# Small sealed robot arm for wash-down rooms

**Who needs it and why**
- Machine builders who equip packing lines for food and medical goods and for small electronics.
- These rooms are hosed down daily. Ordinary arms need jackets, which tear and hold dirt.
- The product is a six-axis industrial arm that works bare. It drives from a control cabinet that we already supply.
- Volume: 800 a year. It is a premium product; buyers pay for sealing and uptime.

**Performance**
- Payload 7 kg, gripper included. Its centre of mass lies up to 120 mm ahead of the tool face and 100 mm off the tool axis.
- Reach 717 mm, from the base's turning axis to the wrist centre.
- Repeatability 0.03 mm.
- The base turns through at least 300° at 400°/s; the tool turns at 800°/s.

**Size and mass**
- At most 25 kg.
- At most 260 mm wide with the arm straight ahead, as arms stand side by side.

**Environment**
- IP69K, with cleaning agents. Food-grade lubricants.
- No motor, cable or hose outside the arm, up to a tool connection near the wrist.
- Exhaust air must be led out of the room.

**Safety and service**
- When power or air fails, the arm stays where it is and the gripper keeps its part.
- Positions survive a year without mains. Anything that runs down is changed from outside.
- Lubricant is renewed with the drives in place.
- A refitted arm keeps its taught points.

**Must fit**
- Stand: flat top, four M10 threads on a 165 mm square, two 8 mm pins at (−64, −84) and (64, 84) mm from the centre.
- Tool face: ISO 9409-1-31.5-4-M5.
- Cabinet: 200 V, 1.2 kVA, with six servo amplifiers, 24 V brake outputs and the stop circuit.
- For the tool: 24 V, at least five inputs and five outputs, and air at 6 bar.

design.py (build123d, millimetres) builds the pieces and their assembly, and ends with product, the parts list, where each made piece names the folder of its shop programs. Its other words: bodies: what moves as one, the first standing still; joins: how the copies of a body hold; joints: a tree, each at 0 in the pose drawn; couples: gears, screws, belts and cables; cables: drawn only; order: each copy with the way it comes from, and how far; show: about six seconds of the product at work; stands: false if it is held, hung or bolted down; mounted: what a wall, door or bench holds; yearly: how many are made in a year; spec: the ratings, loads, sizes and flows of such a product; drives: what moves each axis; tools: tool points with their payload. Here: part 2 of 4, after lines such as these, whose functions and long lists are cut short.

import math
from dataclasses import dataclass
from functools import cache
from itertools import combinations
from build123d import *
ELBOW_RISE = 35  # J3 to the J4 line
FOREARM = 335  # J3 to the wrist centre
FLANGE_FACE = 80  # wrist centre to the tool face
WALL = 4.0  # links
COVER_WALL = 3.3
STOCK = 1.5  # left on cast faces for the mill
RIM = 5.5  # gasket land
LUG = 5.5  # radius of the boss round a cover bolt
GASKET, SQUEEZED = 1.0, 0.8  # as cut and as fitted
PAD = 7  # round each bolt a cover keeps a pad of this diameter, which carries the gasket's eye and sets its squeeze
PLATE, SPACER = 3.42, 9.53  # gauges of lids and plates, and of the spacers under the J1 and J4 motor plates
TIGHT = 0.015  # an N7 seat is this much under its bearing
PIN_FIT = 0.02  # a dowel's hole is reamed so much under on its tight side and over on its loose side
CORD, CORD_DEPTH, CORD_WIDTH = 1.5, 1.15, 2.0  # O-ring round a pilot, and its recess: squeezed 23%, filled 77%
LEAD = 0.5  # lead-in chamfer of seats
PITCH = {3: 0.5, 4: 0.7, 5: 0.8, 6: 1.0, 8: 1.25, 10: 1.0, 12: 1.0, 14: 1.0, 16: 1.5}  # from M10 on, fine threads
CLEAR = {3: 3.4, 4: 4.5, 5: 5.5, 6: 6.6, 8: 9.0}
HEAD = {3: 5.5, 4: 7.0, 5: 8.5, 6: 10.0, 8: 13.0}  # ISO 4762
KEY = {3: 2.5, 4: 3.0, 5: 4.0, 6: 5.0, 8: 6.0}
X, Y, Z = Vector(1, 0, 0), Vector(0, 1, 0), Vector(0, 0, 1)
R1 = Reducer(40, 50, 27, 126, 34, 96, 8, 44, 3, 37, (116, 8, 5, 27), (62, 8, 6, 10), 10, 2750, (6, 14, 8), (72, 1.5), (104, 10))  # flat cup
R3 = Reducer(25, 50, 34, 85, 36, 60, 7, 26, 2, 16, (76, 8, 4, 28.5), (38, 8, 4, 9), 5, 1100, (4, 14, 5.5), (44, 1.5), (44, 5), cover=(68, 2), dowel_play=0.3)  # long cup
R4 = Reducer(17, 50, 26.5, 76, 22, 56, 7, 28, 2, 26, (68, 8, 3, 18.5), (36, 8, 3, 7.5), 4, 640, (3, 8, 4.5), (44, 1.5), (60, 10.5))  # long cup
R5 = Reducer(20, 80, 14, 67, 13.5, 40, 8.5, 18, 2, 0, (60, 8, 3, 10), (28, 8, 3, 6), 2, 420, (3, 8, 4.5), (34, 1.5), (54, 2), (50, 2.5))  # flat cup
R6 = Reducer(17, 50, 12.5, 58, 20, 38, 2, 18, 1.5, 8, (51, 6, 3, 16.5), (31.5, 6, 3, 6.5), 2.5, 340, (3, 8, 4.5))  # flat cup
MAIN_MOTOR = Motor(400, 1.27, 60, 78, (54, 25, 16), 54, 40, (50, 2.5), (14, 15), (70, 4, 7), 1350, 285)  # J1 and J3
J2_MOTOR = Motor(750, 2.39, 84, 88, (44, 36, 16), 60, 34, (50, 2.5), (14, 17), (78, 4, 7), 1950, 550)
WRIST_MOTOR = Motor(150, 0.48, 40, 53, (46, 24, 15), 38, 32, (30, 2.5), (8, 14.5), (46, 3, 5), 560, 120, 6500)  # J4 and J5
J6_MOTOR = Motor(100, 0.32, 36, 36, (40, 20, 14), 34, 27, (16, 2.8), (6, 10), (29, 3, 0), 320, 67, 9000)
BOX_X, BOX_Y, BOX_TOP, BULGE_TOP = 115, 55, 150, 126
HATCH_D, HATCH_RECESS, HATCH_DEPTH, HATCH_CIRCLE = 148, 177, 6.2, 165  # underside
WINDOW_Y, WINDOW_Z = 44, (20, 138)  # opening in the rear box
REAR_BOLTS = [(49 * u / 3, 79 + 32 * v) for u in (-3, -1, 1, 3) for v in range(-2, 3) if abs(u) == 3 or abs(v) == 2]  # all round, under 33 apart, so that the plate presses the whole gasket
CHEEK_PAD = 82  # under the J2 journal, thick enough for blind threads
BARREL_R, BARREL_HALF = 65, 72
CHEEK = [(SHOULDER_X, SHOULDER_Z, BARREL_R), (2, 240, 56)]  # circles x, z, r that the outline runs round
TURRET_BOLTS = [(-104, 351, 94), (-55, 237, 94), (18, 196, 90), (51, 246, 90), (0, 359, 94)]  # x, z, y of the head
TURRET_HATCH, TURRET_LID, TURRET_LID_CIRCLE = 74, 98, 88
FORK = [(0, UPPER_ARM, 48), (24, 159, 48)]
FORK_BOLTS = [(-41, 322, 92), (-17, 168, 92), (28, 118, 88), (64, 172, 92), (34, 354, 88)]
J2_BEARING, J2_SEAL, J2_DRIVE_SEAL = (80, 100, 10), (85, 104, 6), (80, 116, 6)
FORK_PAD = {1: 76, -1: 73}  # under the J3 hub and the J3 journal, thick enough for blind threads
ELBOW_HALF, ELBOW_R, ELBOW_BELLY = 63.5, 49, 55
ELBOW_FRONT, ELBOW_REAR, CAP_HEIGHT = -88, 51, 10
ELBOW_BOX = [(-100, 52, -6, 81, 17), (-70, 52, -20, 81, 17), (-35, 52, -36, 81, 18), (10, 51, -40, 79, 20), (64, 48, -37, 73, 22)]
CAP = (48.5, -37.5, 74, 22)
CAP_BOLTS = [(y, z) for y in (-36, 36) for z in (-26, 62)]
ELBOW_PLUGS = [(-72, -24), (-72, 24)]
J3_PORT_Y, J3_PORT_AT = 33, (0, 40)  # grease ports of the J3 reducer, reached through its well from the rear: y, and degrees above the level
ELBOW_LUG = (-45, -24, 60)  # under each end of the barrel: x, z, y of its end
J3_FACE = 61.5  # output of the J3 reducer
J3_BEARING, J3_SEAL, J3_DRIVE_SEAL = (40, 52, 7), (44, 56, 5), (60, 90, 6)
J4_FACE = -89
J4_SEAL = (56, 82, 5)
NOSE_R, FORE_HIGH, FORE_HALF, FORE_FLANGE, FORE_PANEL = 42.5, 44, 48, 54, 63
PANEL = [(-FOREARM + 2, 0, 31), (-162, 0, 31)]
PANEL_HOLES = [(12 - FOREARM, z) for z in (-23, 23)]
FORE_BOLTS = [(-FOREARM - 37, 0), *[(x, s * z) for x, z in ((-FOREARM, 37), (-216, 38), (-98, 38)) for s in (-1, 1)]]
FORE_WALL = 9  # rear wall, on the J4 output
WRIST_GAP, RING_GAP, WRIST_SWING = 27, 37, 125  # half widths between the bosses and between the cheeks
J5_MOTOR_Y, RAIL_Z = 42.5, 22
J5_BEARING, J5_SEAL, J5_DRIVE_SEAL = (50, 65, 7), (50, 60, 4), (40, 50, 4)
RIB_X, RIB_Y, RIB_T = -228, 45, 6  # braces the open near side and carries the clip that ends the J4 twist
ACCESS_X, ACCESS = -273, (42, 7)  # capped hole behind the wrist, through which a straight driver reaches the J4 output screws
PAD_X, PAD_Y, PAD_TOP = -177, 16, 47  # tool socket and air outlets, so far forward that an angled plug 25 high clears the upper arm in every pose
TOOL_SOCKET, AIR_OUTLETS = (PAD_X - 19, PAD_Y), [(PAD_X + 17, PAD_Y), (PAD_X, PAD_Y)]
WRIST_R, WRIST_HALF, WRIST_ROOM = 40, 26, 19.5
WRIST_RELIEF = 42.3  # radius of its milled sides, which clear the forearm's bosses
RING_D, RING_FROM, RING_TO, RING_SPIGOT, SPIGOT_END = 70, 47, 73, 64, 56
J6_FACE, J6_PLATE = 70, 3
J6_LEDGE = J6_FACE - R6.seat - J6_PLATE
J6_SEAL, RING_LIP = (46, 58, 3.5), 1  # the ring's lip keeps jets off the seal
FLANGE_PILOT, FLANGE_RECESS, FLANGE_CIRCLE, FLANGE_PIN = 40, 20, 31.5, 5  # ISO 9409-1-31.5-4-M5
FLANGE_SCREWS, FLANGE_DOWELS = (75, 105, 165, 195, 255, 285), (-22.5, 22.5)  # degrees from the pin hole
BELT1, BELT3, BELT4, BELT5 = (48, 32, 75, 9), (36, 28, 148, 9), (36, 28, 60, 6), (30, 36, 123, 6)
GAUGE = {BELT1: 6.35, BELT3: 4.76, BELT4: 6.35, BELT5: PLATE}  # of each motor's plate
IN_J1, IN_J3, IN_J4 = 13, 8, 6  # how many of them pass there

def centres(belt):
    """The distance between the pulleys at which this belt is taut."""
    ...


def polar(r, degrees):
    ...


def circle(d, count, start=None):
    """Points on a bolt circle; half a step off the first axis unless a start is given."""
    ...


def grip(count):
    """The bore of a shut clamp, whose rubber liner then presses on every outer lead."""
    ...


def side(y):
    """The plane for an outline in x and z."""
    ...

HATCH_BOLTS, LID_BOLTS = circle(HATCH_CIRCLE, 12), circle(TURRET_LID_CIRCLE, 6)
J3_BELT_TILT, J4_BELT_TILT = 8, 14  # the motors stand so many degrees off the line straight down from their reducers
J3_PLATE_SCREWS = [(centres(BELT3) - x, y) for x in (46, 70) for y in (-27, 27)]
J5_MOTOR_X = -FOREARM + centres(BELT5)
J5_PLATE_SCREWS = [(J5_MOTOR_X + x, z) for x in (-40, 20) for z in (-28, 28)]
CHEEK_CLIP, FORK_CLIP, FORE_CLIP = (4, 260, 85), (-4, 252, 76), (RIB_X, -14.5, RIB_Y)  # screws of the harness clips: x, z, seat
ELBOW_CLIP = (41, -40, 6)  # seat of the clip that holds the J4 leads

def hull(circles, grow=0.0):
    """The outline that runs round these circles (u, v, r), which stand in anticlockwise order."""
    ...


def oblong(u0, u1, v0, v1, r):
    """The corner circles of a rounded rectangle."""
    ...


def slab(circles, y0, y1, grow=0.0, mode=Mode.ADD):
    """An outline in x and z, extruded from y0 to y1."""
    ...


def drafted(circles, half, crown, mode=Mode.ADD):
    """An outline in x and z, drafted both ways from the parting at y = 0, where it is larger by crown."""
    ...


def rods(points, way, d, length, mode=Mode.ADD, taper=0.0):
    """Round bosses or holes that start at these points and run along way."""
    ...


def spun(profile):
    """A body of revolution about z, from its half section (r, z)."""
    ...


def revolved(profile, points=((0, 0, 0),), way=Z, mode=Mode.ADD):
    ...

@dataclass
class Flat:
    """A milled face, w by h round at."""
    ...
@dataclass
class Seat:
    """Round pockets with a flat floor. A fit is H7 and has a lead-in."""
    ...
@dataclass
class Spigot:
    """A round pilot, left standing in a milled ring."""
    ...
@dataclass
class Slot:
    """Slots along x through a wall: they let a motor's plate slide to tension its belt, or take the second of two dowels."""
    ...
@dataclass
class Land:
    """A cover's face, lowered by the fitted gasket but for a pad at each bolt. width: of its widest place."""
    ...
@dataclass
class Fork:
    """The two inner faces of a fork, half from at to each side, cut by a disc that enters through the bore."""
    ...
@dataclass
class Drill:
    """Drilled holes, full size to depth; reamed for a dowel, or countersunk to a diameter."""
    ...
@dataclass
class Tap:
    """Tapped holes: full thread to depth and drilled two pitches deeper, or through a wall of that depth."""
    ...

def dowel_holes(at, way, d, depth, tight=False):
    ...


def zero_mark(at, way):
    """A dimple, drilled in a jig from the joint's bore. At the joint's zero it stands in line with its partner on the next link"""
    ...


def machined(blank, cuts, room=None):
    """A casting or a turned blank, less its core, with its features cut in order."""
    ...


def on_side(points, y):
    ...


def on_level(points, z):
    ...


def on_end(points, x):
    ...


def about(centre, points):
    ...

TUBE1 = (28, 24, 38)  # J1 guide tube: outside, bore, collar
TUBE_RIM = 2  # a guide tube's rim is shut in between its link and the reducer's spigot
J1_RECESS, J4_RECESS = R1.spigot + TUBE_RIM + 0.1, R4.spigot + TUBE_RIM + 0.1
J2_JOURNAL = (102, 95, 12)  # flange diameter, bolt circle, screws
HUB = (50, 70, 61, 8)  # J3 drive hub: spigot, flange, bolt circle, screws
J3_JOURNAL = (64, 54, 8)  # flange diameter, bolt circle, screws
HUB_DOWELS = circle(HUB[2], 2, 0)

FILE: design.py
# ================================================================ elbow housing and its cap
def box_circles(half, bottom, top, r):
    """A rounded box in y and z, with a slight ridge on the parting for draft."""
    corners = oblong(-half, half, bottom + 1, top - 1, r)
    return [corners[0], (0, bottom + 15, 15), corners[1], corners[2], (0, top - 15, 15), corners[3]]


@cache
def elbow_skin():
    end = ELBOW_HALF + STOCK
    with BuildPart() as skin:
        loft([Plane.YZ.offset(x) * hull(box_circles(*row)) for x, *row in ELBOW_BOX])
        revolved([(0, -end), (ELBOW_R, -end), (ELBOW_R + 0.3, -56), (ELBOW_BELLY - 0.8, -46), (ELBOW_BELLY, 0), (ELBOW_BELLY - 0.8, 46), (ELBOW_R + 0.3, 56), (ELBOW_R, end), (0, end)], way=Y)
        for s in (-1, 1):
            rods(on_side([ELBOW_LUG], s * 28), s * Y, 13, ELBOW_LUG[2] - 28, taper=1.5)
        drafted(oblong(ELBOW_FRONT - 1, ELBOW_REAR + 1, -90, 120, 5), 70, 1.3, Mode.INTERSECT)
    return skin.part


J3_SEAT, J4_SEAT = J3_FACE - R3.seat, J4_FACE + R4.seat
J3_LEDGE = 6.5
J3_SHOULDER = J3_SEAL[2] + J3_BEARING[2] + 1 - ELBOW_HALF


@cache
def elbow_room():
    with BuildPart() as room:
        loft([Plane.YZ.offset(x) * hull(box_circles(*row), -WALL) for x, *row in ELBOW_BOX])
        revolved([(0, 5 - ELBOW_HALF), (ELBOW_R - WALL - 2, 5 - ELBOW_HALF), (ELBOW_BELLY - WALL - 1, -45), (ELBOW_BELLY - WALL - 1, 45), (0, 45)], way=Y)
        slab(oblong(ELBOW_FRONT + WALL + 1, ELBOW_REAR - 5, -90, 120, 5), -70, 70, mode=Mode.INTERSECT)
        extrude(Plane.YZ.offset(ELBOW_REAR - 10) * hull(box_circles(*CAP), -RIM), amount=20, dir=X)
        rods(on_end(CAP_BOLTS, ELBOW_REAR + 12), -X, 2 * LUG + 1, 26, Mode.SUBTRACT)
        revolved([(0, 0), (R3.od / 2 + 1, 0), (R3.od / 2 + 5, 4), (R3.od / 2 + 5, 58), (0, 58)], [(0, J3_SEAT - J3_LEDGE, 0)], Y, Mode.SUBTRACT)  # well of the J3 reducer
        rods([(0, J3_SHOULDER + 4, 0)], -Y, J3_SEAL[1] + 9, 30, Mode.SUBTRACT)
        rods([(J4_SEAT + 7, 0, ELBOW_RISE)], -X, R4.od + 10, 50, Mode.SUBTRACT)  # well of the J4 reducer
        rods(on_level(ELBOW_PLUGS, 85), -Z, 14, 20, Mode.SUBTRACT)
        extrude(Plane.YZ.offset(ELBOW_CLIP[0]) * hull([(-ELBOW_HALF, ELBOW_CLIP[2], 3), (*ELBOW_CLIP[1:], 4)]), amount=10, dir=-X, mode=Mode.SUBTRACT)
        rods([(0, J3_SEAT - 9, 0)], Y, R3.tail[0] - 2 * STOCK, 20)
        rods([(0, J3_SEAT + STOCK, 0)], Y, R3.od - 2 * STOCK, 53)
        rods([(0, J3_SHOULDER + 6, 0)], -Y, J3_BEARING[1] - 5, 28)
        rods([(J4_SEAT + 9, 0, ELBOW_RISE)], -X, R4.tail[0] - 2 * STOCK, 20)
        rods([(J4_SEAT - STOCK, 0, ELBOW_RISE)], -X, R4.od - 2 * STOCK, 36)
    return room.part


ELBOW_MARKS = [zero_mark((0, ELBOW_HALF - 3.5, ELBOW_R + 0.2), Z), zero_mark((ELBOW_FRONT + 4, 0, ELBOW_BOX[0][3]), Z)]
ELBOW_CUTS = [
    *[Flat((0, s * ELBOW_HALF, 0), s * Y, 2 * ELBOW_R + 6, 2 * ELBOW_R + 6) for s in (1, -1)],
    Seat([(0, ELBOW_HALF, 0)], Y, J3_DRIVE_SEAL[1], J3_DRIVE_SEAL[2] + 2.5, fit=True, cored=R3.od - 2 * STOCK),
    Seat([(0, ELBOW_HALF - J3_DRIVE_SEAL[2] - 2.5, 0)], Y, R3.od + 0.6, ELBOW_HALF - J3_DRIVE_SEAL[2] - 2.5 - J3_SEAT, cored=R3.tail[0] - 2 * STOCK),
    Seat([(0, J3_SEAT, 0)], Y, R3.cover[0] + 0.6, R3.cover[1] + 0.2, cored=R3.tail[0] - 2 * STOCK),
    Seat([(0, J3_SEAT - R3.cover[1] - 0.2, 0)], Y, R3.tail[0], J3_LEDGE - 1, fit=True, cored=R3.tail[0] - 2 * STOCK),
    Tap(on_side(circle(*R3.bolts[:2]), J3_SEAT), Y, R3.bolts[2], J3_LEDGE, through=True),
    Seat([(0, -ELBOW_HALF, 0)], -Y, J3_SEAL[1], J3_SEAL[2] + 0.5, fit=True, cored=J3_BEARING[1] - 5),
    Seat([(0, J3_SEAL[2] + 0.5 - ELBOW_HALF, 0)], -Y, J3_BEARING[1] - TIGHT, J3_BEARING[2] + 0.5, fit=True, cored=J3_BEARING[1] - 5),
    Flat((ELBOW_FRONT, 0, ELBOW_RISE), -X, 112, 104),
    Seat([(ELBOW_FRONT, 0, ELBOW_RISE)], -X, J4_SEAL[1], J4_SEAL[2] + 0.5, fit=True, cored=R4.od - 2 * STOCK),
    Seat([(ELBOW_FRONT + J4_SEAL[2] + 0.5, 0, ELBOW_RISE)], -X, R4.od, J4_SEAT - ELBOW_FRONT - J4_SEAL[2] - 0.5, fit=True, cored=R4.tail[0] - 2 * STOCK),
    Seat([(J4_SEAT, 0, ELBOW_RISE)], -X, R4.tail[0] + 0.6, 8, cored=R4.tail[0] - 2 * STOCK),
    Tap(on_end(about((0, ELBOW_RISE), circle(*R4.bolts[:2])), J4_SEAT), -X, R4.bolts[2], 7, through=True),
    Flat((ELBOW_REAR, 0, 20), X, 116, 128),
    Tap(on_end(CAP_BOLTS, ELBOW_REAR), X, 4, 9),
    Tap([ELBOW_CLIP], X, 3, 6),
    *[Drill([way * (R3.od / 2 + 5) + Y * J3_PORT_Y], way, 10, 6) for way in [X.rotate(Axis.Y, -a) for a in J3_PORT_AT]],
    Seat(on_level(ELBOW_PLUGS, 79.5), Z, 13, 0, over=3),
    Tap(on_level(ELBOW_PLUGS, 79.5), Z, 6, 9.6),
    Drill(on_level(ELBOW_PLUGS, 79.5), Z, 5, 18),  # on to the grease ports of the J4 reducer
]


def make_elbow_housing():
    return machined(elbow_skin(), [*ELBOW_CUTS, *ELBOW_MARKS], elbow_room())


@cache
def cap_casting():
    rim, top, outline = ELBOW_REAR + SQUEEZED - STOCK, ELBOW_REAR + CAP_HEIGHT, box_circles(*CAP)
    with BuildPart() as room:
        loft([Plane.YZ.offset(x) * hull(outline, grow) for x, grow in ((rim - 1, -WALL), (top - COVER_WALL - 3, -WALL - 0.6), (top - COVER_WALL, -WALL - 3.5))], ruled=True)
        rods(on_end(CAP_BOLTS, rim - 2), X, 2 * LUG + 1, CAP_HEIGHT + 4, Mode.SUBTRACT, taper=-5)
    with BuildPart() as cap:
        loft([Plane.YZ.offset(x) * hull(outline, grow) for x, grow in ((rim, 0), (top, -0.8))], ruled=True)
        fillet(cap.faces().sort_by(Axis.X)[-1].edges(), 7)
        add(room.part, mode=Mode.SUBTRACT)
    return cap.part


CAP_SEAT = ELBOW_REAR + 6
CAP_CUTS = [
    Flat((ELBOW_REAR, 0, 20), -X, 110, 128),
    Land(on_end(CAP_BOLTS, ELBOW_REAR), -X, Plane.YZ.offset(ELBOW_REAR) * hull(box_circles(*CAP))),
    Drill(on_end(CAP_BOLTS, ELBOW_REAR), -X, CLEAR[4], 10),
    Seat(on_end(CAP_BOLTS, CAP_SEAT), X, 9.5, 0, over=6),
]


def make_elbow_cap():
    return machined(cap_casting(), CAP_CUTS)


# ================================================================ forearm and its covers
def fore_circles(rear, high=FORE_HIGH, nose=NOSE_R):
    """The side outline: round at the wrist, full height from the middle to the rear."""
    lower = [(-230, 39.8 - high, 39.5), (rear - 7, 7 - high, 7)]
    return [(-FOREARM, 0, nose), *lower, *[(x, -z, r) for x, z, r in lower[::-1]]]


FORE_OUTLINE = fore_circles(J4_FACE)


@cache
def wrist_gap(grow=0.0):
    """What the wrist and its ring swing through, between the cheeks."""
    along, back = polar(90, 180 - WRIST_SWING), (RING_GAP + 0.5) / math.sin(math.radians(180 - WRIST_SWING)) + 1.2 * grow
    with BuildSketch(side(0)) as sweep_room:
        with Locations((-FOREARM, 0)):
            Polygon((back, 0), (back + along[0], along[1]), (-60, along[1]), (-60, -along[1]), (back + along[0], -along[1]), align=None)
    with BuildPart() as gap:
        extrude(sweep_room.sketch, amount=RING_GAP + grow, both=True)
        for s in (-1, 1) if not grow else ():
            rods([(-FOREARM, s * (WRIST_GAP - STOCK), 0)], s * Y, 2 * WRIST_R, 14, Mode.SUBTRACT)
    return gap.part


@cache
def forearm_form():
    out = FORE_HALF + STOCK
    with BuildPart() as form:
        rows = [(out, 0, 0), (30, 1.4, 0.4)]
        levels = [(-y, high, nose) for y, high, nose in rows] + [(0, 2.2, 0.95)] + rows[::-1]
        loft([side(y) * hull(fore_circles(J4_FACE + 1 + nose, FORE_HIGH + high, NOSE_R + nose)) for y, high, nose in levels], ruled=True)
        loft([side(y) * hull(oblong(PAD_X - 31, PAD_X + 28, 30, PAD_TOP + 1, 4), grow) for y, grow in ((0, 0.6), (PAD_Y + 12, 0))], ruled=True)  # pad of the tool socket
    return form.part


@cache
def forearm_room():
    with BuildPart() as room:
        slab(fore_circles(J4_FACE - FORE_WALL - STOCK + 3.5), -FORE_HALF + 6, FORE_HALF - 6, -3.5)
        slab(fore_circles(J4_FACE - FORE_WALL - STOCK + RIM), -FORE_HALF - 8, FORE_HALF + 8, -RIM)
        add(wrist_gap(WALL), mode=Mode.SUBTRACT)
        for s in (-1, 1):
            rods(on_side(FORE_BOLTS[3:], s * (FORE_HALF - 13)), s * Y, 2 * LUG, 30, Mode.SUBTRACT)
            rods([(-FOREARM, s * WRIST_GAP, 0)], s * Y, 2 * NOSE_R, 40, Mode.SUBTRACT)
            slab(oblong(J5_MOTOR_X - 48, J5_MOTOR_X + 28, *sorted((s * RAIL_Z, s * 50)), 3), J5_MOTOR_Y - 7, J5_MOTOR_Y + STOCK, mode=Mode.SUBTRACT)  # rails of the J5 motor plate
        slab(oblong(RIB_X - 4.5, RIB_X + 4.5, -50, 50, 2), -RIB_Y - STOCK, RIB_T - RIB_Y, mode=Mode.SUBTRACT)
        rods([(ACCESS_X + ACCESS[1], 0, 0)], -X, ACCESS[0] + 2 * WALL, 24, Mode.SUBTRACT)
        rods([(ACCESS_X + ACCESS[1] + 2, 0, 0)], -X, ACCESS[0] - 2 * STOCK, 30)
        rods(on_level([TOOL_SOCKET, *AIR_OUTLETS], 50), -Z, 21, 12, Mode.SUBTRACT)
        rods([(J4_FACE + 9, 0, 0)], -X, R4.spigot_d - 9, 25)
        rods([(-FOREARM, WRIST_GAP - 4, 0)], Y, J5_DRIVE_SEAL[1] - 2 * STOCK, 20)
        rods([(-FOREARM, WRIST_HALF + R5.boss + STOCK, 0)], Y, R5.od - 2 * STOCK, 22)
        rods([(-FOREARM, 4 - WRIST_GAP, 0)], -Y, J5_SEAL[1] - 7, 20)
        rods([(-FOREARM, -35, 0)], -Y, J5_BEARING[1] - 2 * STOCK, 21)
    return room.part


TUBE4 = (17.5, 15, 23)  # J4 guide tube: outside, bore, collar
WRIST_AXIS = (-FOREARM, 0)
J5_SEAT, J5_SHOULDER = WRIST_HALF + R5.boss, 34
FOREARM_MARKS = [zero_mark((J4_FACE - 4, 0, FORE_HIGH + 2), Z), zero_mark((-FOREARM, WRIST_GAP + 4, WRIST_R), Z)]
FOREARM_CUTS = [
    *[cut for s in (1, -1) for cut in (Flat((-232, s * FORE_HALF, 0), s * Y, 300, 100), Tap(on_side(FORE_BOLTS, s * FORE_HALF), s * Y, 4, 7.6))],
    Seat(on_side([WRIST_AXIS], FORE_HALF), Y, R5.od + 0.4, FORE_HALF - J5_SEAT, cored=J5_DRIVE_SEAL[1] - 2 * STOCK),
    Seat(on_side([WRIST_AXIS], J5_SEAT), Y, J5_DRIVE_SEAL[1], J5_SEAT - WRIST_GAP + 2, fit=True, cored=J5_DRIVE_SEAL[1] - 2 * STOCK),  # for the seal and the reducer's pilot
    Tap(on_side(about(WRIST_AXIS, circle(*R5.bolts[:2])), J5_SEAT), Y, R5.bolts[2], 4.8),
    Flat((J5_MOTOR_X - 10, J5_MOTOR_Y, 0), Y, 82, 66, r=5, over=8),
    Tap(on_side(J5_PLATE_SCREWS, J5_MOTOR_Y), Y, 3, 7, through=True),
    Flat((J4_FACE - FORE_WALL - 8, -24, 0), Y, 16, 62, r=7.94, over=80),  # seat of the J4 output screws
    Seat(on_side([WRIST_AXIS], -FORE_HALF), -Y, J5_BEARING[1] - TIGHT, FORE_HALF - J5_SHOULDER, fit=True, cored=J5_SEAL[1] - 7),
    Seat(on_side([WRIST_AXIS], -J5_SHOULDER), -Y, J5_SEAL[1], J5_SEAL[2] + 1, fit=True, cored=J5_SEAL[1] - 7),
    Seat(on_side([WRIST_AXIS], -J5_SHOULDER), -Y, J5_SEAL[1] - 4, J5_SHOULDER - WRIST_GAP + 2, cored=J5_SEAL[1] - 7),
    Fork(on_side([WRIST_AXIS], 0), -Y, 2 * WRIST_R + 4, WRIST_GAP),
    Seat(on_side([FORE_CLIP], -RIB_Y), -Y, 12, 0, over=3),
    Drill(on_side([FORE_CLIP], -RIB_Y), -Y, CLEAR[3], RIB_T + 0.5),
    Drill([(ACCESS_X - 20, 0, 0)], -X, ACCESS[0], 21 + ACCESS[1], angle=180),
    Flat((J4_FACE, 0, 0), X, 110, 100),
    Seat([(J4_FACE, 0, 0)], X, R4.spigot_d, J4_RECESS, fit=True, cored=R4.spigot_d - 9),
    Seat([(J4_FACE - J4_RECESS, 0, 0)], X, TUBE4[2], FORE_WALL - 1, fit=True, cored=R4.spigot_d - 9),
    dowel_holes(on_end(R4.pins, J4_FACE), X, R4.dowel[0], 4.5),
    Drill(on_end(circle(*R4.output[:2]), J4_FACE), X, CLEAR[3], FORE_WALL + 2),
    Flat((PAD_X - 2, PAD_Y - 2, PAD_TOP), Z, 70, 36),
    Tap(on_level([TOOL_SOCKET], PAD_TOP), Z, 14, 10, through=True),
    Tap(on_level(AIR_OUTLETS, PAD_TOP), Z, 10, 10, through=True),
]


def make_forearm():
    with BuildPart() as skin:
        add(forearm_form())
        add(wrist_gap(), mode=Mode.SUBTRACT)
    return machined(skin.part, [*FOREARM_CUTS, *FOREARM_MARKS], forearm_room())


@cache
def fore_cover_casting():
    rim = FORE_HALF + SQUEEZED - STOCK
    with BuildPart() as panel:
        loft([side(y) * hull(PANEL, grow) for y, grow in ((FORE_FLANGE - 2, 2), (FORE_PANEL, -2.5))], ruled=True)
        fillet(panel.faces().sort_by(Axis.Y)[-1].edges(), 3)
    with BuildPart() as cover:
        loft([side(y) * hull(FORE_OUTLINE, grow) for y, grow in ((rim, 0), (FORE_FLANGE, -0.4))], ruled=True)
        fillet(cover.faces().sort_by(Axis.Y)[-1].edges(), 3)
        add(panel.part)
        loft([side(y) * hull(PANEL, grow) for y, grow in ((rim - 1, 0), (FORE_FLANGE - 3, -1.2), (FORE_PANEL - 3, -5.2))], ruled=True, mode=Mode.SUBTRACT)
        loft([side(y) * hull(oblong(J5_MOTOR_X - 46, J5_MOTOR_X + 26, -32.5, 32.5, 5), grow) for y, grow in ((rim - 1, 0.5), (FORE_FLANGE - 3.5, 0))], ruled=True, mode=Mode.SUBTRACT)
    return cover.part


FORE_SEAT = FORE_FLANGE - 1.5
FORE_COVER_CUTS = [
    Flat((-232, FORE_HALF, 0), -Y, 300, 100),
    Land(on_side(FORE_BOLTS, FORE_HALF), -Y, side(FORE_HALF) * hull(FORE_OUTLINE), FORE_HIGH),
    Drill(on_side(FORE_BOLTS, FORE_HALF), -Y, CLEAR[4], 8),
    Seat(on_side(FORE_BOLTS, FORE_SEAT), Y, 10, 0, over=8),  # for bonded seals; open to the cover's edge, so that they drain
    Drill(on_side(PANEL_HOLES, FORE_PANEL), Y, 2.5, 1),
]


def make_forearm_cover():
    return machined(fore_cover_casting(), FORE_COVER_CUTS)


# ================================================================ wrist housing
@cache
def wrist_skin():
    end = WRIST_HALF + STOCK
    with BuildPart() as neck:
        revolved([(0, 12), (WRIST_HALF + 1, 12), (RING_D / 2 - 1, WRIST_RELIEF - 0.8), (RING_D / 2 - 1, SPIGOT_END + STOCK), (0, SPIGOT_END + STOCK + 2)], way=-X)
        for s in (-1, 1):
            rods([(0, s * (end - 0.5), 0)], s * Y, 2 * WRIST_RELIEF - 2.6, 12, Mode.SUBTRACT, taper=-3)
    with BuildPart() as skin:
        revolved([(0, -end), (WRIST_R - 0.3, -end), (WRIST_R + 0.3, 0), (WRIST_R - 0.3, end), (0, end)], way=Y)
        add(neck.part)
    return skin.part


WRIST_PORT = 36  # near side, for the journal and for the key that reaches the J5 output screws

@cache
def wrist_room():
    with BuildPart() as room:
        rods([(0, -WRIST_ROOM, 0)], Y, 2 * (WRIST_R - WALL), 2 * WRIST_ROOM)
        revolved([(0, 0), (WRIST_ROOM - 0.5, 0), (WRIST_ROOM - 0.5, J6_LEDGE + STOCK), (R6.od / 2 - STOCK, J6_LEDGE + STOCK), (R6.od / 2 - STOCK, SPIGOT_END + 8), (0, SPIGOT_END + 8)], way=-X)
        rods([(0, 0, 0)], -Y, WRIST_PORT - 2 * STOCK, WRIST_HALF + 8)
        rods([(0, 0, 0)], Y, R5.spigot_d - 2 * STOCK, WRIST_HALF + 8)
    return room.part


J5_JOURNAL = (54, 42, 4)  # lip diameter, bolt circle, screws
WRIST_CUTS = [
    *[Seat([(0, s * WRIST_HALF, 0)], s * Y, 2 * WRIST_RELIEF, 0, over=10) for s in (1, -1)],
    Seat([(0, WRIST_HALF, 0)], Y, R5.spigot_d, 7.5, fit=True, cored=R5.spigot_d - 2 * STOCK),
    Drill(on_side(circle(*R5.output[:2]), WRIST_HALF), Y, CLEAR[3], 8),
    dowel_holes(on_side(R5.pins, WRIST_HALF), Y, R5.dowel[0], 8),
    Seat([(0, -WRIST_HALF, 0)], -Y, J5_BEARING[0], CORD_WIDTH, cored=WRIST_PORT - 2 * STOCK),  # for the O-ring round the journal's nose
    Seat([(0, CORD_WIDTH - WRIST_HALF, 0)], -Y, WRIST_PORT, 5.5, fit=True, cored=WRIST_PORT - 2 * STOCK),
    Seat([(0, WRIST_ROOM - 1, 0)], -Y, WRIST_PORT - 1, 4, cored=R5.spigot_d - 2 * STOCK),
    Tap(on_side(circle(*J5_JOURNAL[1:]), CORD_WIDTH - WRIST_HALF), -Y, 3, WRIST_HALF - CORD_WIDTH - WRIST_ROOM, through=True),
    Flat((-SPIGOT_END, 0, 0), -X, RING_D + 4, RING_D + 4),
    Spigot([(-SPIGOT_END, 0, 0)], -X, RING_SPIGOT - 0.04, SPIGOT_END - RING_FROM, RING_D + 4),
    Seat([(-SPIGOT_END, 0, 0)], -X, R6.od, SPIGOT_END - J6_LEDGE, fit=True, cored=2 * WRIST_ROOM - 1),
    Tap(on_end(circle(*R6.bolts[:2]), -J6_LEDGE), -X, R6.bolts[2], 7),
]
RING_SCREW, RING_SCREW_ANGLES = (RING_FROM + SPIGOT_END) / 2, (60, 180, 300)  # from the wrist centre; degrees from the top
RING_DIMPLES = [Drill([way * RING_SPIGOT / 2 - X * RING_SCREW], way, 3.1, 1, angle=118) for way in [Z.rotate(Axis.X, -a) for a in RING_SCREW_ANGLES]]  # the ring's set screws stand in these as pins, clear of the floor
WRIST_MARK = zero_mark((0, WRIST_HALF - 4, WRIST_R - 0.2), Z)


def make_wrist_housing():
    return machined(wrist_skin(), [*WRIST_CUTS, *RING_DIMPLES, WRIST_MARK], wrist_room())


SLIP = 0.03  # comes off a pilot that is put in by hand
FLOAT = 0.4  # between an idle bearing and its journal's shoulder: the crossed roller bearing alone locates the joint


def journal_profile(bore, flange, seal_d, track, bearing):
    """A hollow journal: a flange below z = 0, then the seal's track, then the bearing's seat."""
    r, s, b, end = bore / 2, (seal_d - SLIP) / 2, bearing[0] / 2, track + bearing[2]
    return [(r + 1, -4), (flange / 2 - LEAD, -4), (flange / 2, LEAD - 4), (flange / 2, 0), (s, 0), (s, track - FLOAT - 1), (s - LEAD, track - FLOAT), (b, track - FLOAT), (b, end - 1), (b - LEAD, end), (r + 1, end), (r, end - 1), (r, -3)]


J2_JOURNAL_PROFILE = journal_profile(75, J2_JOURNAL[0], J2_SEAL[0], CHEEK_PAD - BARREL_HALF + J2_SEAL[2] + 1, J2_BEARING)
J2_JOURNAL_CUTS = [Drill(on_level(circle(*J2_JOURNAL[1:]), -4), -Z, CLEAR[3], 4.3)]
J3_JOURNAL_PROFILE = journal_profile(35, J3_JOURNAL[0], J3_SEAL[0], FORK_PAD[-1] - ELBOW_HALF + J3_SEAL[2] + 1, J3_BEARING)
J3_JOURNAL_CUTS = [Drill(on_level(circle(*J3_JOURNAL[1:]), -4), -Z, CLEAR[3], 4.3)]
J5_JOURNAL_LIP = J5_SHOULDER + J5_BEARING[2] + FLOAT - WRIST_HALF  # z = 0 lies in the wrist's side
J5_JOURNAL_LENGTH, J5_JOURNAL_BORE, J5_JOURNAL_NOSE = 18.5, 30, J5_BEARING[0] / 2 - CORD_DEPTH
J5_JOURNAL_PROFILE = [(J5_JOURNAL_BORE / 2 + 2, -J5_JOURNAL_LENGTH), (J5_JOURNAL[0] / 2, -J5_JOURNAL_LENGTH), (J5_JOURNAL[0] / 2, -J5_JOURNAL_LIP), (J5_BEARING[0] / 2, -J5_JOURNAL_LIP),
                      (J5_BEARING[0] / 2, -1), (J5_BEARING[0] / 2 - 0.3, 0), (J5_JOURNAL_NOSE, 0), (J5_JOURNAL_NOSE, CORD_WIDTH - 0.4), (J5_JOURNAL_NOSE - 0.3, CORD_WIDTH),
                      ((WRIST_PORT - SLIP) / 2, CORD_WIDTH), ((WRIST_PORT - SLIP) / 2, 5), (WRIST_PORT / 2 - LEAD, 5.5), (J5_JOURNAL_BORE / 2 + 1, 5.5), (J5_JOURNAL_BORE / 2, 4.5), (J5_JOURNAL_BORE / 2, 2 - J5_JOURNAL_LENGTH)]
J5_JOURNAL_CUTS = [Drill(on_level(circle(*J5_JOURNAL[1:]), -J5_JOURNAL_LENGTH), -Z, CLEAR[3], J5_JOURNAL_LENGTH + CORD_WIDTH + 0.5)]


def make_j2_journal():
    return machined(spun(J2_JOURNAL_PROFILE), J2_JOURNAL_CUTS)


def make_j3_journal():
    return machined(spun(J3_JOURNAL_PROFILE), J3_JOURNAL_CUTS)


def make_j5_journal():
    return machined(spun(J5_JOURNAL_PROFILE), J5_JOURNAL_CUTS)


SHAFT_BEARING = (10, 22, 6)  # 6900-2RS, whose seals keep the J3 reducer's grease off the belt
HUB_SEAT, HUB_TOP, HUB_NOSE, HUB_BEARINGS = FORK_PAD[1] - J3_FACE, FORK_PAD[1] + 4 - J3_FACE, 22, (2.5, 16)  # z = 0 lies on the J3 output
HUB_BORE = (SHAFT_BEARING[1] - TIGHT) / 2
HUB_PROFILE = [(R3.spigot_d / 2 + LEAD, 0), (HUB[0] / 2 - LEAD, 0), ((HUB[0] - SLIP) / 2, LEAD), ((HUB[0] - SLIP) / 2, HUB_SEAT), (HUB[1] / 2, HUB_SEAT), (HUB[1] / 2, HUB_TOP - LEAD),
               (HUB[1] / 2 - LEAD, HUB_TOP), (14, HUB_TOP), (14, HUB_NOSE), (HUB_BORE + LEAD, HUB_NOSE), (HUB_BORE, HUB_NOSE - LEAD), (HUB_BORE, HUB_BEARINGS[1]),
               (9.5, HUB_BEARINGS[1]), (9.5, HUB_BEARINGS[0] + SHAFT_BEARING[2]), (HUB_BORE, HUB_BEARINGS[0] + SHAFT_BEARING[2]), (HUB_BORE, HUB_BEARINGS[0] + LEAD),
               (HUB_BORE + LEAD, HUB_BEARINGS[0]), (R3.spigot_d / 2, HUB_BEARINGS[0]), (R3.spigot_d / 2, LEAD)]
HUB_CUTS = [Drill(on_level(circle(*R3.output[:2]), HUB_TOP), Z, CLEAR[4], HUB_TOP + 0.5), Drill(on_level(circle(*HUB[2:]), HUB_TOP), Z, CLEAR[4], 4.3),
            dowel_holes(on_level(R3.pins, HUB_TOP), Z, R3.dowel[0], HUB_TOP + 1, tight=True), dowel_holes(on_level(HUB_DOWELS, HUB_TOP), Z, 4, 5)]


def make_j3_drive_hub():
    return machined(spun(HUB_PROFILE), HUB_CUTS)


PULLEY_FLANGE = 0.8
SHIM = 1.0  # between the outer bearing and the J3 pulley
SHAFT_END, SHAFT_TIP, SHAFT_FLAT = -27, HUB_NOSE + SHIM + 12, 4  # in the hub's frame
SHAFT_PROFILE = [(0, SHAFT_END), (4.5, SHAFT_END), (5 - SLIP / 2, SHAFT_END + LEAD), (5 - SLIP / 2, SHAFT_END + 10), (6.5, SHAFT_END + 10), (6.5, HUB_BEARINGS[0]), (5, HUB_BEARINGS[0]),
                 (5, SHAFT_TIP - LEAD), (4.5, SHAFT_TIP), (0, SHAFT_TIP)]
SHAFT_CUTS = [Flat((SHAFT_FLAT, 0, SHAFT_END + 3.5), X, 14, 12), Flat((SHAFT_FLAT, 0, SHAFT_TIP - 5.5), X, 14, 13.4), Tap([(0, 0, SHAFT_END)], -Z, 4, 9)]


def make_j3_input_shaft():
    return machined(spun(SHAFT_PROFILE), SHAFT_CUTS)


J6_PILOT_RING, J6_COVER_RING = (J6_MOTOR.pilot[0], CORD), (18, CORD)  # shut the oil in on both faces of the J6 motor plate, inside its screws
J6_PLATE_PROFILE = [(J6_MOTOR.pilot[0] / 2, CORD_DEPTH), (J6_MOTOR.pilot[0] / 2 + CORD_WIDTH, CORD_DEPTH), (J6_MOTOR.pilot[0] / 2 + CORD_WIDTH, 0), (R6.od / 2 - LEAD, 0), ((R6.od - SLIP) / 2, LEAD),
                    ((R6.od - SLIP) / 2, J6_PLATE), (J6_MOTOR.pilot[0] / 2, J6_PLATE)]
J6_PLATE_CUTS = [Drill(on_level(circle(*R6.bolts[:2]), J6_PLATE), Z, CLEAR[3], J6_PLATE + 0.5), Drill(on_level(circle(J6_MOTOR.bolts[0], 4), J6_PLATE), Z, CLEAR[3], J6_PLATE + 0.5, sink=6.9)]


def make_j6_motor_plate():
    return machined(spun(J6_PLATE_PROFILE), J6_PLATE_CUTS)


RING_ORING = (58, 2.5)
RING_STEP, RING_SEAL_SEAT = SPIGOT_END + 2, RING_TO - RING_LIP  # z runs from the wrist centre
RING_PROFILE = [(RING_SPIGOT / 2 + LEAD, RING_FROM), (RING_D / 2 - LEAD, RING_FROM), (RING_D / 2, RING_FROM + LEAD), (RING_D / 2, RING_TO - 1), (RING_D / 2 - 1, RING_TO), (J6_SEAL[0] / 2 + 0.3, RING_TO),
                (J6_SEAL[0] / 2 + 0.3, RING_SEAL_SEAT), (J6_SEAL[1] / 2, RING_SEAL_SEAT), (J6_SEAL[1] / 2, RING_SEAL_SEAT - J6_SEAL[2] + 0.2), (R6.od / 2 + 0.3, RING_SEAL_SEAT - J6_SEAL[2] - 0.3),
                (R6.od / 2 + 0.3, RING_STEP), (RING_SPIGOT / 2, RING_STEP), (RING_SPIGOT / 2, RING_FROM + LEAD)]
RING_SCREW_WAYS = [Vector(*polar(1, a)) for a in RING_SCREW_ANGLES]
RING_PLUGS = on_level(circle(RING_D - 6.4, 4), RING_TO)  # threads in its face, by which it is drawn off; screws fill them
RING_CUTS = [*[Tap([way * RING_D / 2 + Z * RING_SCREW], way, 3, 4.5) for way in RING_SCREW_WAYS], Tap(RING_PLUGS, Z, 3, 5, angle=118),
             zero_mark((RING_D / 2 - 3.5, 0, RING_TO), Z)]  # J6 is at zero when the flange's pin hole points to the mark


def make_wrist_ring():
    return machined(spun(RING_PROFILE), RING_CUTS)


FLANGE_T, FLANGE_SEAT, FLANGE_SKIRT = FLANGE_FACE - J6_FACE, 5.3, 1.6  # z = 0 lies on the J6 output; the seal's track runs on over the skirt
FLANGE_STEP = FLANGE_T - 6  # the pilot is 6 long, ISO 9409-1
FLANGE_PROFILE = [(0, R6.spigot + 0.3), (R6.spigot_d / 2, R6.spigot + 0.3), (R6.spigot_d / 2, LEAD), (R6.spigot_d / 2 + LEAD, 0), (R6.boss_d / 2 + 0.5, 0), (R6.boss_d / 2 + 0.5, -FLANGE_SKIRT),
                  (J6_SEAL[0] / 2, -FLANGE_SKIRT), (J6_SEAL[0] / 2, FLANGE_STEP - 1), (J6_SEAL[0] / 2 - LEAD, FLANGE_STEP),
                  (FLANGE_PILOT / 2, FLANGE_STEP), (FLANGE_PILOT / 2, FLANGE_T - LEAD), (FLANGE_PILOT / 2 - LEAD, FLANGE_T), (FLANGE_RECESS / 2 + LEAD, FLANGE_T), (FLANGE_RECESS / 2, FLANGE_T - LEAD),
                  (FLANGE_RECESS / 2, FLANGE_T - 4), (0, FLANGE_T - 4)]
FLANGE_BOLTS, FLANGE_PINS = [[polar(FLANGE_CIRCLE / 2, a) for a in angles] for angles in (FLANGE_SCREWS, FLANGE_DOWELS)]
FLANGE_CUTS = [
    Tap(on_level(circle(FLANGE_CIRCLE, 4), FLANGE_T), Z, 5, 6.5),  # ISO 9409-1-31.5-4-M5
    Drill([(FLANGE_CIRCLE / 2, 0, FLANGE_T)], Z, FLANGE_PIN, 6.5, ream=True),
    Drill(on_level(FLANGE_BOLTS, FLANGE_T), Z, CLEAR[3], FLANGE_T + 0.5),
    Seat(on_level(FLANGE_BOLTS, FLANGE_T), Z, 6.6, FLANGE_T - FLANGE_SEAT),
    dowel_holes(on_level(FLANGE_PINS, 0), -Z, R6.dowel[0], 4.2),
]


def make_tool_flange():
    return machined(spun(FLANGE_PROFILE), FLANGE_CUTS)


def tube_profile(sizes, spigot, collar, length):
    """A liner for a spinning bore: its collar, above z = 0, is pressed into the link, and its rim lies below."""
    outside, bore, seat, rim = sizes[0] / 2, sizes[1] / 2, sizes[2] / 2 + 0.04, spigot / 2 - 0.25
    return [(bore, 1 - length), (bore + 0.5, -length), (outside - 0.3, -length), (outside, 0.3 - length), (outside, -TUBE_RIM), (rim, -TUBE_RIM), (rim, 0), (seat, 0), (seat, collar - LEAD), (seat - LEAD, collar),
            (bore + 1.5, collar), (bore, collar - 1.5)]


TUBE1_PROFILE, TUBE4_PROFILE = tube_profile(TUBE1, R1.spigot_d, 6, 72), tube_profile(TUBE4, R4.spigot_d, 5, 58)


def make_j1_guide_tube():
    return spun(TUBE1_PROFILE)


def make_j4_guide_tube():
    return spun(TUBE4_PROFILE)


def flat_piece(outline, thickness, holes=(), windows=(), cuts=()):
    """holes: (points, diameter)."""
    with BuildSketch() as blank:
        add(outline)
        for window in windows:
            add(window, mode=Mode.SUBTRACT)
        for points, d in holes:
            with Locations(*points):
                Circle(d / 2, mode=Mode.SUBTRACT)
    with BuildPart() as part:
        extrude(blank.sketch, amount=thickness, dir=Z)
        for feature in cuts:
            feature.cut()
    return part.part


def disc(d):
    return Face(Wire.make_circle(d / 2))


def turned_by(points, degrees):
    return [tuple(Vector(p).rotate(Axis.Z, degrees))[:2] for p in points]


def motor_screws(motor, x=0, turn=0):
    return about((x, 0), circle(motor.bolts[0], 4, 45 + turn))


MOTOR_TURN = {BELT4: -J4_BELT_TILT}  # the J4 motor stands square to the elbow, beside the J3 reducer
CLAMPS = {BELT1: (grip(IN_J1), 31, (90, 270)), BELT4: (grip(IN_J4), 25.5, (105, 165))}  # harness clamps on two motor plates: bore; radius and directions of their screws


def clamp_screws(belt):
    return [polar(CLAMPS[belt][1], a) for a in CLAMPS[belt][2]]


def motor_taps(motor, belt):
    holes = [(motor_screws(motor, centres(belt), MOTOR_TURN.get(belt, 0)), motor.bolts[1])] + ([(clamp_screws(belt), 3)] if belt in CLAMPS else [])
    return [Tap(on_level(points, GAUGE[belt]), Z, m, GAUGE[belt], through=True) for points, m in holes]


def motor_slots(belt, points, m):
    return Slot(on_level(points, GAUGE[belt]), Z, CLEAR[m], GAUGE[belt])


def motor_plate(circles, motor, belt, slots, m, holes=(), windows=()):
    """x runs from the reducer's axis to the motor's."""
    return flat_piece(hull(circles), GAUGE[belt], [([(centres(belt), 0)], motor.pilot[0] + 0.3), *holes], windows, [motor_slots(belt, slots, m), *motor_taps(motor, belt)])


# The J1 and J4 plates lie on aluminium spacers, through which the motors' heat runs to the reducers and the castings: about 0.6 and 1.6 K/W, or 25 and 40 K at rated torque.
# Each plate is open round the reducer's pulley, which has no flanges, so that the endless belt slides on in view.
J1_POSTS, J4_POSTS = [polar(44, a) for a in (70, 180, 290)], [polar(25.5, a) for a in (75, 135, 195)]
SPACER_SCREWS = {BELT1: [polar(44, a) for a in (125, 235)], BELT4: [polar(25.5, a) for a in (105, 165)]}
VALVE_X = centres(BELT5) - 36
VALVE_SCREWS = [(VALVE_X, y) for y in (-7, 7)]
J5_PLATE_SLOTS = [(x + FOREARM, z) for x, z in J5_PLATE_SCREWS]


def spacer_cuts(belt, posts, m):
    return [Tap(on_level(posts, 0), -Z, m, SPACER, through=True), Drill(on_level(SPACER_SCREWS[belt], 0), -Z, CLEAR[3], SPACER + 0.5, sink=6.9)]


J1_SPACER_CUTS, J4_SPACER_CUTS = spacer_cuts(BELT1, J1_POSTS, 4), spacer_cuts(BELT4, J4_POSTS, 3)


def arc_band(r, width, start, end):
    with BuildSketch() as band:
        SlotArc(Edge.make_three_point_arc(*[polar(r, a) for a in (start, (start + end) / 2, end)]), width)
    return band.sketch


def make_j1_motor_spacer():
    return flat_piece(arc_band(44, 15, 55, 305), SPACER, cuts=J1_SPACER_CUTS)


def make_j4_motor_spacer():
    return flat_piece(arc_band(25.2, 9.4, 70, 200), SPACER, cuts=J4_SPACER_CUTS)


def make_j1_motor_plate():
    c = centres(BELT1)
    ahead = [p for p in motor_screws(MAIN_MOTOR, c) if p[0] > c]
    return motor_plate([(*ahead[0], 5), (*polar(30, 70), 21), (*polar(30, 125), 21), (-33, 0, 21), (*polar(30, 235), 21), (*polar(30, 290), 21), (*ahead[1], 5)], MAIN_MOTOR, BELT1, J1_POSTS, 4,
                       windows=[hull([(0, 0, 25.5), (c - 10, 0, 17.5)])])


def make_j3_motor_plate():
    c = centres(BELT3)
    ahead = [p for p in motor_screws(MAIN_MOTOR, c) if p[0] > c]
    return motor_plate([(*ahead[0], 4.8), (c - 71, 27, 6.5), (c - 71, -27, 6.5), (*ahead[1], 4.8)], MAIN_MOTOR, BELT3, J3_PLATE_SCREWS, 4, [([(c - 51, 0)], 36)])


def make_j4_motor_plate():
    corners = motor_screws(WRIST_MOTOR, centres(BELT4), MOTOR_TURN[BELT4])
    rim = [(*corners[0], 4), (*polar(24, 70), 15), *[(*polar(19.5, a), 12) for a in (135, 165, 195)], (*corners[3], 4)]
    return motor_plate(rim, WRIST_MOTOR, BELT4, J4_POSTS, 3, windows=[disc(39), Rot(0, 0, MOTOR_TURN[BELT4]) * hull(oblong(-14, 70, -50, -10, 2))])


def make_j5_motor_plate():
    c = centres(BELT5)
    return motor_plate(oblong(c - 46, c + 26, -32, 32, 3), WRIST_MOTOR, BELT5, J5_PLATE_SLOTS, 3, [(VALVE_SCREWS, CLEAR[3])])


BOARD, BOARD_AT, BOARD_POST = (48, 84, 1.6), (-34, 0), 8
BOARD_HOLES = [(x, y) for x in (-20, 20) for y in (-38, 38)]
CLINCH_D = 4.2  # hole of a self-clinching M3 standoff
BOTTOM_CUTS = [Drill(on_level(about(BOARD_AT, BOARD_HOLES), PLATE), Z, CLINCH_D, PLATE + 1)]
REAR_OUTLINE = oblong(0.5 - BOX_Y, BOX_Y - 0.5, 9.5, 148.5, 5)  # in y and z
BATTERY_Z, BATTERY_SIDE = 104, 59
BATTERY_SCREWS, BATTERY_LID_SCREWS = [(y, z) for y in (-35, 35) for z in (-27, 27)], [(-35, 0), (35, 0)]  # the case has screws of its own, and stays sealed while the lid is off
BATTERY_OUTLINE = oblong(-40, 40, -BATTERY_SIDE / 2 - 4, BATTERY_SIDE / 2 + 4, 6)
# place, diameter and pitch of screws. The sockets go in from behind, so that they leave the plate with the harness, and a new J1 belt passes over them
POWER_SOCKET, SIGNAL_SOCKET = ((-22, 43), 34, 32), ((26, 38), 24, 25)
AIR_INLET, AIR_VENT, PLATE_EARTH, EARTH_CLINCH_D = (10, 63.5), (31, 63.5), (3.7, 30), 7.1
REAR_CUTS = [Tap(on_level(about((0, BATTERY_Z), BATTERY_SCREWS), PLATE), Z, 3, PLATE, through=True), Drill(on_level([PLATE_EARTH], PLATE), Z, EARTH_CLINCH_D, PLATE + 1)]


def socket_screws(socket):
    return circle(socket[2] * math.sqrt(2), 4)


def socket_flange(socket):
    half = socket[2] / 2 + 4
    return hull(oblong(-half, half, -half, half, 4))


def make_bottom_plate():
    return flat_piece(disc(HATCH_RECESS - 2), PLATE, [(HATCH_BOLTS, CLEAR[4])], cuts=BOTTOM_CUTS)


def make_connector_plate():
    half = BATTERY_SIDE / 2 + 0.3
    sockets = [hole for s in (POWER_SOCKET, SIGNAL_SOCKET) for hole in (([s[0]], s[1] + 0.4), (about(s[0], socket_screws(s)), CLEAR[3]))]
    return flat_piece(hull(REAR_OUTLINE), PLATE, [(REAR_BOLTS, CLEAR[4]), *sockets, ([AIR_INLET, AIR_VENT], 10.3)], windows=[hull(oblong(-half, half, BATTERY_Z - half, BATTERY_Z + half, 15))], cuts=REAR_CUTS)


def make_connector_gasket():
    return flat_piece(hull(REAR_OUTLINE), GASKET, [(REAR_BOLTS, CLEAR[4])], windows=[hull(oblong(0.5 - WINDOW_Y, WINDOW_Y - 0.5, *WINDOW_Z, 6))])


def socket_gasket(socket):
    return flat_piece(socket_flange(socket), GASKET, [(socket_screws(socket), CLEAR[3]), ([(0, 0)], socket[1] + 0.4)])


def make_socket_gasket():
    return socket_gasket(SIGNAL_SOCKET)


def make_power_socket_gasket():
    return socket_gasket(POWER_SOCKET)


def make_battery_gasket():
    half = BATTERY_SIDE / 2 + 0.3
    return flat_piece(hull(BATTERY_OUTLINE), GASKET, [(BATTERY_SCREWS, CLEAR[3])], windows=[hull(oblong(-half, half, -half, half, 15))])


def make_turret_lid():
    return flat_piece(disc(TURRET_LID), PLATE, [(LID_BOLTS, CLEAR[4])])


def cover_gasket(outline, bolts):
    """A band along a cover's rim, with an eye that sits on the pad at each bolt."""
    points = [b[:2] for b in bolts]
    with BuildSketch() as window:
        add(hull(outline, -RIM))
        with Locations(*points):
            Circle(LUG, mode=Mode.SUBTRACT)
    return flat_piece(hull(outline, -0.1), GASKET, [(points, PAD)], windows=[window.sketch])


def make_turret_cover_gasket():
    return cover_gasket(CHEEK, TURRET_BOLTS)


def make_arm_cover_gasket():
    return cover_gasket(FORK, FORK_BOLTS)


def make_forearm_cover_gasket():
    return cover_gasket(FORE_OUTLINE, FORE_BOLTS)


def make_cap_gasket():
    return cover_gasket(box_circles(*CAP), CAP_BOLTS)


def make_encoder_board():
    return flat_piece(hull(oblong(-BOARD[0] / 2, BOARD[0] / 2, -BOARD[1] / 2, BOARD[1] / 2, 2)), BOARD[2], [(BOARD_HOLES, 3.2)])


def thread(m, at, way, length, male=False):
    return {"male": male, "d": m, "pitch": PITCH[m], "from": list(at), "to": list(Vector(at) + way * length)}


def socket_recess(z, key, depth):
    with BuildSketch(Plane.XY.offset(z)) as recess:
        RegularPolygon(key / 2, 6, major_radius=False)
    extrude(recess.sketch, amount=-depth, mode=Mode.SUBTRACT)


def make_screw(standard, m, length):
    r, tip = m / 2, min(0.12 * m, 0.6)
    heads = {"ISO4762": ([(r, 0), (HEAD[m] / 2, 0), (HEAD[m] / 2, 0.9 * m), (0.45 * HEAD[m], m), (0, m)], KEY[m], 0.55 * m),
             "ISO7380": ([(r, 0), (0.95 * m, 0), (0.95 * m, 0.08 * m), (0.86 * m, 0.22 * m), (0.39 * m, 0.55 * m), (0, 0.55 * m)], 0.63 * m, 0.33 * m),
             "ISO10642": ([(r, -0.62 * m), (1.12 * m, 0), (0, 0)], 2, 0.37 * m), "ISO4026": ([(r, 0), (0, 0)], 1.5, 0.39 * m)}
    head, key, depth = heads[standard]
    with BuildPart() as screw:
        revolved([(0, -length), (r - tip, -length), (r, tip - length), *head])
        socket_recess(head[-1][1], key, depth)
    return screw.part


def make_dowel(d, length):
    return spun([(0, 0), (0.4 * d, 0), (d / 2, 0.1 * d), (d / 2, length - 0.1 * d), (0.4 * d, length), (0, length)])


def make_ring(bore, outside, height):
    return spun([(bore / 2, 0), (outside / 2, 0), (outside / 2, height), (bore / 2, height)])


def make_o_ring(bore, cord):
    with BuildPart() as ring:
        Torus((bore + cord) / 2, cord / 2)
    return ring.part


def make_bearing_ring(sizes, outer):
    """The outer ring carries the balls and their seals."""
    bore, outside, width = sizes
    split_r, r, edge = bore / 2 + 0.16 * (outside - bore), outside / 2, 0.3
    if outer:
        lip = r - 0.14 * (outside - bore)
        return spun([(split_r + 0.05, 0.4), (lip, 0.4), (lip, 0), (r - edge, 0), (r, edge), (r, width - edge), (r - edge, width), (lip, width), (lip, width - 0.4), (split_r + 0.05, width - 0.4)])
    return spun([(bore / 2 + edge, 0), (split_r, 0), (split_r, width), (bore / 2 + edge, width), (bore / 2, width - edge), (bore / 2, edge)])


def make_lip_seal(sizes):
    """Two opposed lips. The one toward z = 0 faces the wet side, so that a jet presses it down; the other holds the lubricant in."""
    r, out, w = sizes[0] / 2, sizes[1] / 2, sizes[2]
    wet = [(r + 0.15 * w, 0.5 * w), (r, 0.15 * w), (r + 0.1 * w, 0), (r + 0.25 * w, 0), (r + 0.35 * w, 0.35 * w), (r + 0.55 * w, 0.35 * w), (r + 0.55 * w, 0)]
    dry = [(out - 0.35 * w, w), (out - 0.35 * w, 0.6 * w), (r + 0.35 * w, 0.6 * w), (r + 0.25 * w, w), (r + 0.1 * w, w), (r, 0.85 * w)]
    return spun([*wet, (out - 0.3, 0), (out, 0.3), (out, w - 0.3), (out - 0.3, w), *dry])


def make_end_cap(d, width):
    """Its closed side lies on z = 0."""
    return spun([(0, 0), (d / 2, 0), (d / 2, width - LEAD), (d / 2 - LEAD, width), (d / 2 - 2, width), (d / 2 - 2, 2), (0, 2)])


def make_filler_plug(m, length):
    with BuildPart() as filler:
        revolved([(0, -length), (m / 2 - LEAD, -length), (m / 2, LEAD - length), (m / 2, 0), (0, 0)])
        socket_recess(0, m / 2, 0.6 * length)
    return filler.part


CUP_HUB = 3  # of a flexspline's length lies inside the bearing's inner race


def reducer_levels(r):
    """Pitch radius of the teeth, and z of the roller bearing's underside, the top of the teeth and the input cover's inside."""
    floor = r.lid - r.seat - r.tail[1]
    return 1.27 * r.size, floor + r.cup - CUP_HUB, floor + 1 + 0.25 * r.size, floor


def make_reducer_housing(r, input_d, rear_threads=(), rear_m=0, recess=None, from_rear=False, ring=None, ports=(), bosses=0):
    """Circular spline, outer race of the crossed roller bearing and input cover. ring: the O-ring in that cover's face.
    ports: (mouth, way out, diameter, depth) of the holes for lubricant; bosses: the height of those that they stand on."""
    teeth, race, spline, floor = reducer_levels(r)
    out, run, bottom, top = (r.od - SLIP) / 2, r.boss_d / 2 + 0.05, -r.seat - r.tail[1], r.nose[1] - r.boss
    pilot, front = (r.tail[0] - SLIP) / 2, (r.nose[0] - SLIP) / 2
    lid = [(r.cover[0] / 2, -r.seat), (r.cover[0] / 2, -r.seat - r.cover[1])] if r.cover[1] else []
    tail = [*lid, (pilot, -r.seat - r.cover[1]), (pilot, bottom + LEAD), (pilot - LEAD, bottom)] if r.tail[1] else []
    nose = [(front - LEAD, top), (front, top - LEAD), (front, -r.boss)] if r.nose[1] else []
    waist = [(teeth + 1, race - 0.5), (run, race - 0.5)] if run > teeth + 1 else [(teeth + 1, race), (run, race)]
    d, count, m, grip = r.bolts
    with BuildPart() as housing:
        revolved([(run, top), *nose, (out - LEAD, -r.boss), (out, -r.boss - LEAD), (out, LEAD - r.seat), (out - LEAD, -r.seat), *tail, (input_d / 2, bottom), (input_d / 2, floor),
                  (teeth + 0.1, floor), (teeth + 0.1, spline), (teeth + 1, spline), *waist])
        start, way = (-r.seat, Z) if from_rear else (-r.boss, -Z)
        rods(on_level(circle(d, count), start), way, CLEAR[m], r.body, Mode.SUBTRACT)
        rods(on_level(circle(d, count), start), way, HEAD[m] + 0.5, r.body - grip, Mode.SUBTRACT)
        if rear_threads:
            rods(on_level(rear_threads, bottom), Z, rear_m, r.tail[1] - 0.5, Mode.SUBTRACT)
        if recess:
            rods([(0, 0, bottom)], Z, recess[0], recess[1] + 0.3, Mode.SUBTRACT)
        if ring:
            add(Pos(0, 0, bottom) * make_ring(ring[0], ring[0] + 2 * CORD_WIDTH, CORD_DEPTH), mode=Mode.SUBTRACT)
        for at, way, d, depth in ports:
            if bosses:
                rods([at], -way, d + 3.5, bosses)
            rods([at + way], -way, d, depth + 1, Mode.SUBTRACT)
    return housing.part


def make_reducer_output(r, points, pins):
    """Inner race with the flexspline's cup."""
    teeth, race, _, floor = reducer_levels(r)
    pilot, boss, bore = (r.spigot_d - SLIP) / 2, r.boss_d / 2, r.bore / 2
    with BuildPart() as output:
        revolved([(bore, r.spigot), (pilot - 0.4, r.spigot), (pilot, r.spigot - 0.4), (pilot, 0), (boss - LEAD, 0), (boss, -LEAD), (boss, race), (0.7 * boss, race), (0.7 * boss, race - 0.6),
                  (teeth, race - 0.6), (teeth, floor + 0.5), (teeth - 0.6, floor + 0.5), (teeth - 0.6, race - 1.3), (bore, race - 1.3)])
        rods(on_level(points, 0), -Z, r.output[2], r.output[3], Mode.SUBTRACT)
        if r.dowel_play:
            rods(on_level(pins[:1], 0), -Z, r.dowel[0] + PIN_FIT, r.dowel[2] + 0.5, Mode.SUBTRACT)
            Slot(on_level(pins[1:], 0), Z, r.dowel[0] + PIN_FIT, r.dowel[2] + 0.5, r.dowel_play).cut()
        else:
            rods(on_level(pins, 0), -Z, r.dowel[0] - PIN_FIT, r.dowel[2], Mode.SUBTRACT)
        if r.ring:
            middle, half, depth = sum(r.ring) / 2, r.ring[1] * CORD_WIDTH / CORD / 2, r.ring[1] * CORD_DEPTH / CORD
            revolved([(middle - half, -depth), (middle + half, -depth), (middle + half, 0), (middle - half, 0)], mode=Mode.SUBTRACT)
    return output.part


def d_section(d, flat, z0, z1, mode=Mode.ADD):
    """A round with one flat, which looks along +x."""
    with BuildSketch(Plane.XY.offset(z0)) as section:
        Circle(d / 2)
        with Locations((flat + d / 2, 0)):
            Rectangle(d, d, mode=Mode.SUBTRACT)
    extrude(section.sketch, amount=z1 - z0, dir=Z, mode=mode)


def make_wave_generator(r, shaft=None, hub=None):
    """shaft: (outside, bore, flat, top, end, length of the flat) of its own input shaft. hub: (bore, flat, mouth, seat, screw) for a shaft that is screwed in."""
    teeth, _, spline, floor = reducer_levels(r)
    with BuildPart() as cam:
        revolved([(0, floor + 0.7), (teeth - 0.65, floor + 0.7), (teeth - 0.65, spline), (teeth - 4, spline), (teeth - 5, spline - 1.5), (0, spline - 1.5)])
        if shaft:
            outside, bore, flat, top, end, length = shaft
            rods([(0, 0, end + length)], Z, outside, top - end - length)
            d_section(outside, flat, end, end + length)
            if bore:
                rods([(0, 0, end)], Z, bore, top - end, Mode.SUBTRACT)
        else:
            bore, flat, mouth, seat, m = hub
            back = seat + math.copysign(3, seat - mouth)
            low = min(mouth, back, spline - 2)
            rods([(0, 0, low)], Z, bore + 8, max(mouth, back) - low)
            d_section(bore, flat + SLIP, *sorted((mouth, seat)), Mode.SUBTRACT)
            rods([(0, 0, floor)], Z, CLEAR[m], -floor, Mode.SUBTRACT)
            rods([(0, 0, back)], Z * math.copysign(1, seat - mouth), HEAD[m] + 1, r.cup, Mode.SUBTRACT)
    return cam.part


def shaft_flat(motor):
    return motor.shaft[0] / 2 - 0.5 - motor.shaft[0] // 12 * 0.5


PLUGS, PLUG_HIGH = (12, 9), 8  # sides of a motor's power and brake plug and of its encoder plug; height

# The J6 motor slides into the wrist without its plugs. They go in through the J5 journal, into a socket block that is sunk in the motor's side.
J6_PLUGS_X, J6_PLUG_LONG, J6_PLUG_IN = (-5.5, 7), 12, 3.5  # from the J5 axis; length, and how much of it enters the block
J6_BLOCK, J6_BLOCK_FACE = (5, 14, 25), 17.5


def terminals(motor):
    """Where the power and brake plug, and the encoder plug, take their leads: (point, way out)."""
    stator, brake, encoder = motor.lengths
    if motor is J2_MOTOR:
        return [(Vector(x, 0, -stator - brake - PLUG_HIGH), -Z) for x in (23.2, -21)]
    if motor is J6_MOTOR:
        return [(Vector(J6_BLOCK_FACE - J6_PLUG_IN + J6_PLUG_LONG, 0, -J6_LEDGE - x), X) for x in J6_PLUGS_X]
    return (Vector(motor.brake_d / 2 + 6, 0, -stator - brake / 2), X), (Vector(motor.encoder_d / 2 + 6, 0, -stator - brake - encoder / 2), X)


def socket_block(mode):
    with Locations((J6_BLOCK_FACE - J6_BLOCK[0], 0, -J6_LEDGE)):
        Box(J6_BLOCK[0] + (mode is Mode.SUBTRACT), *J6_BLOCK[1:], align=(Align.MIN, Align.CENTER, Align.CENTER), mode=mode)
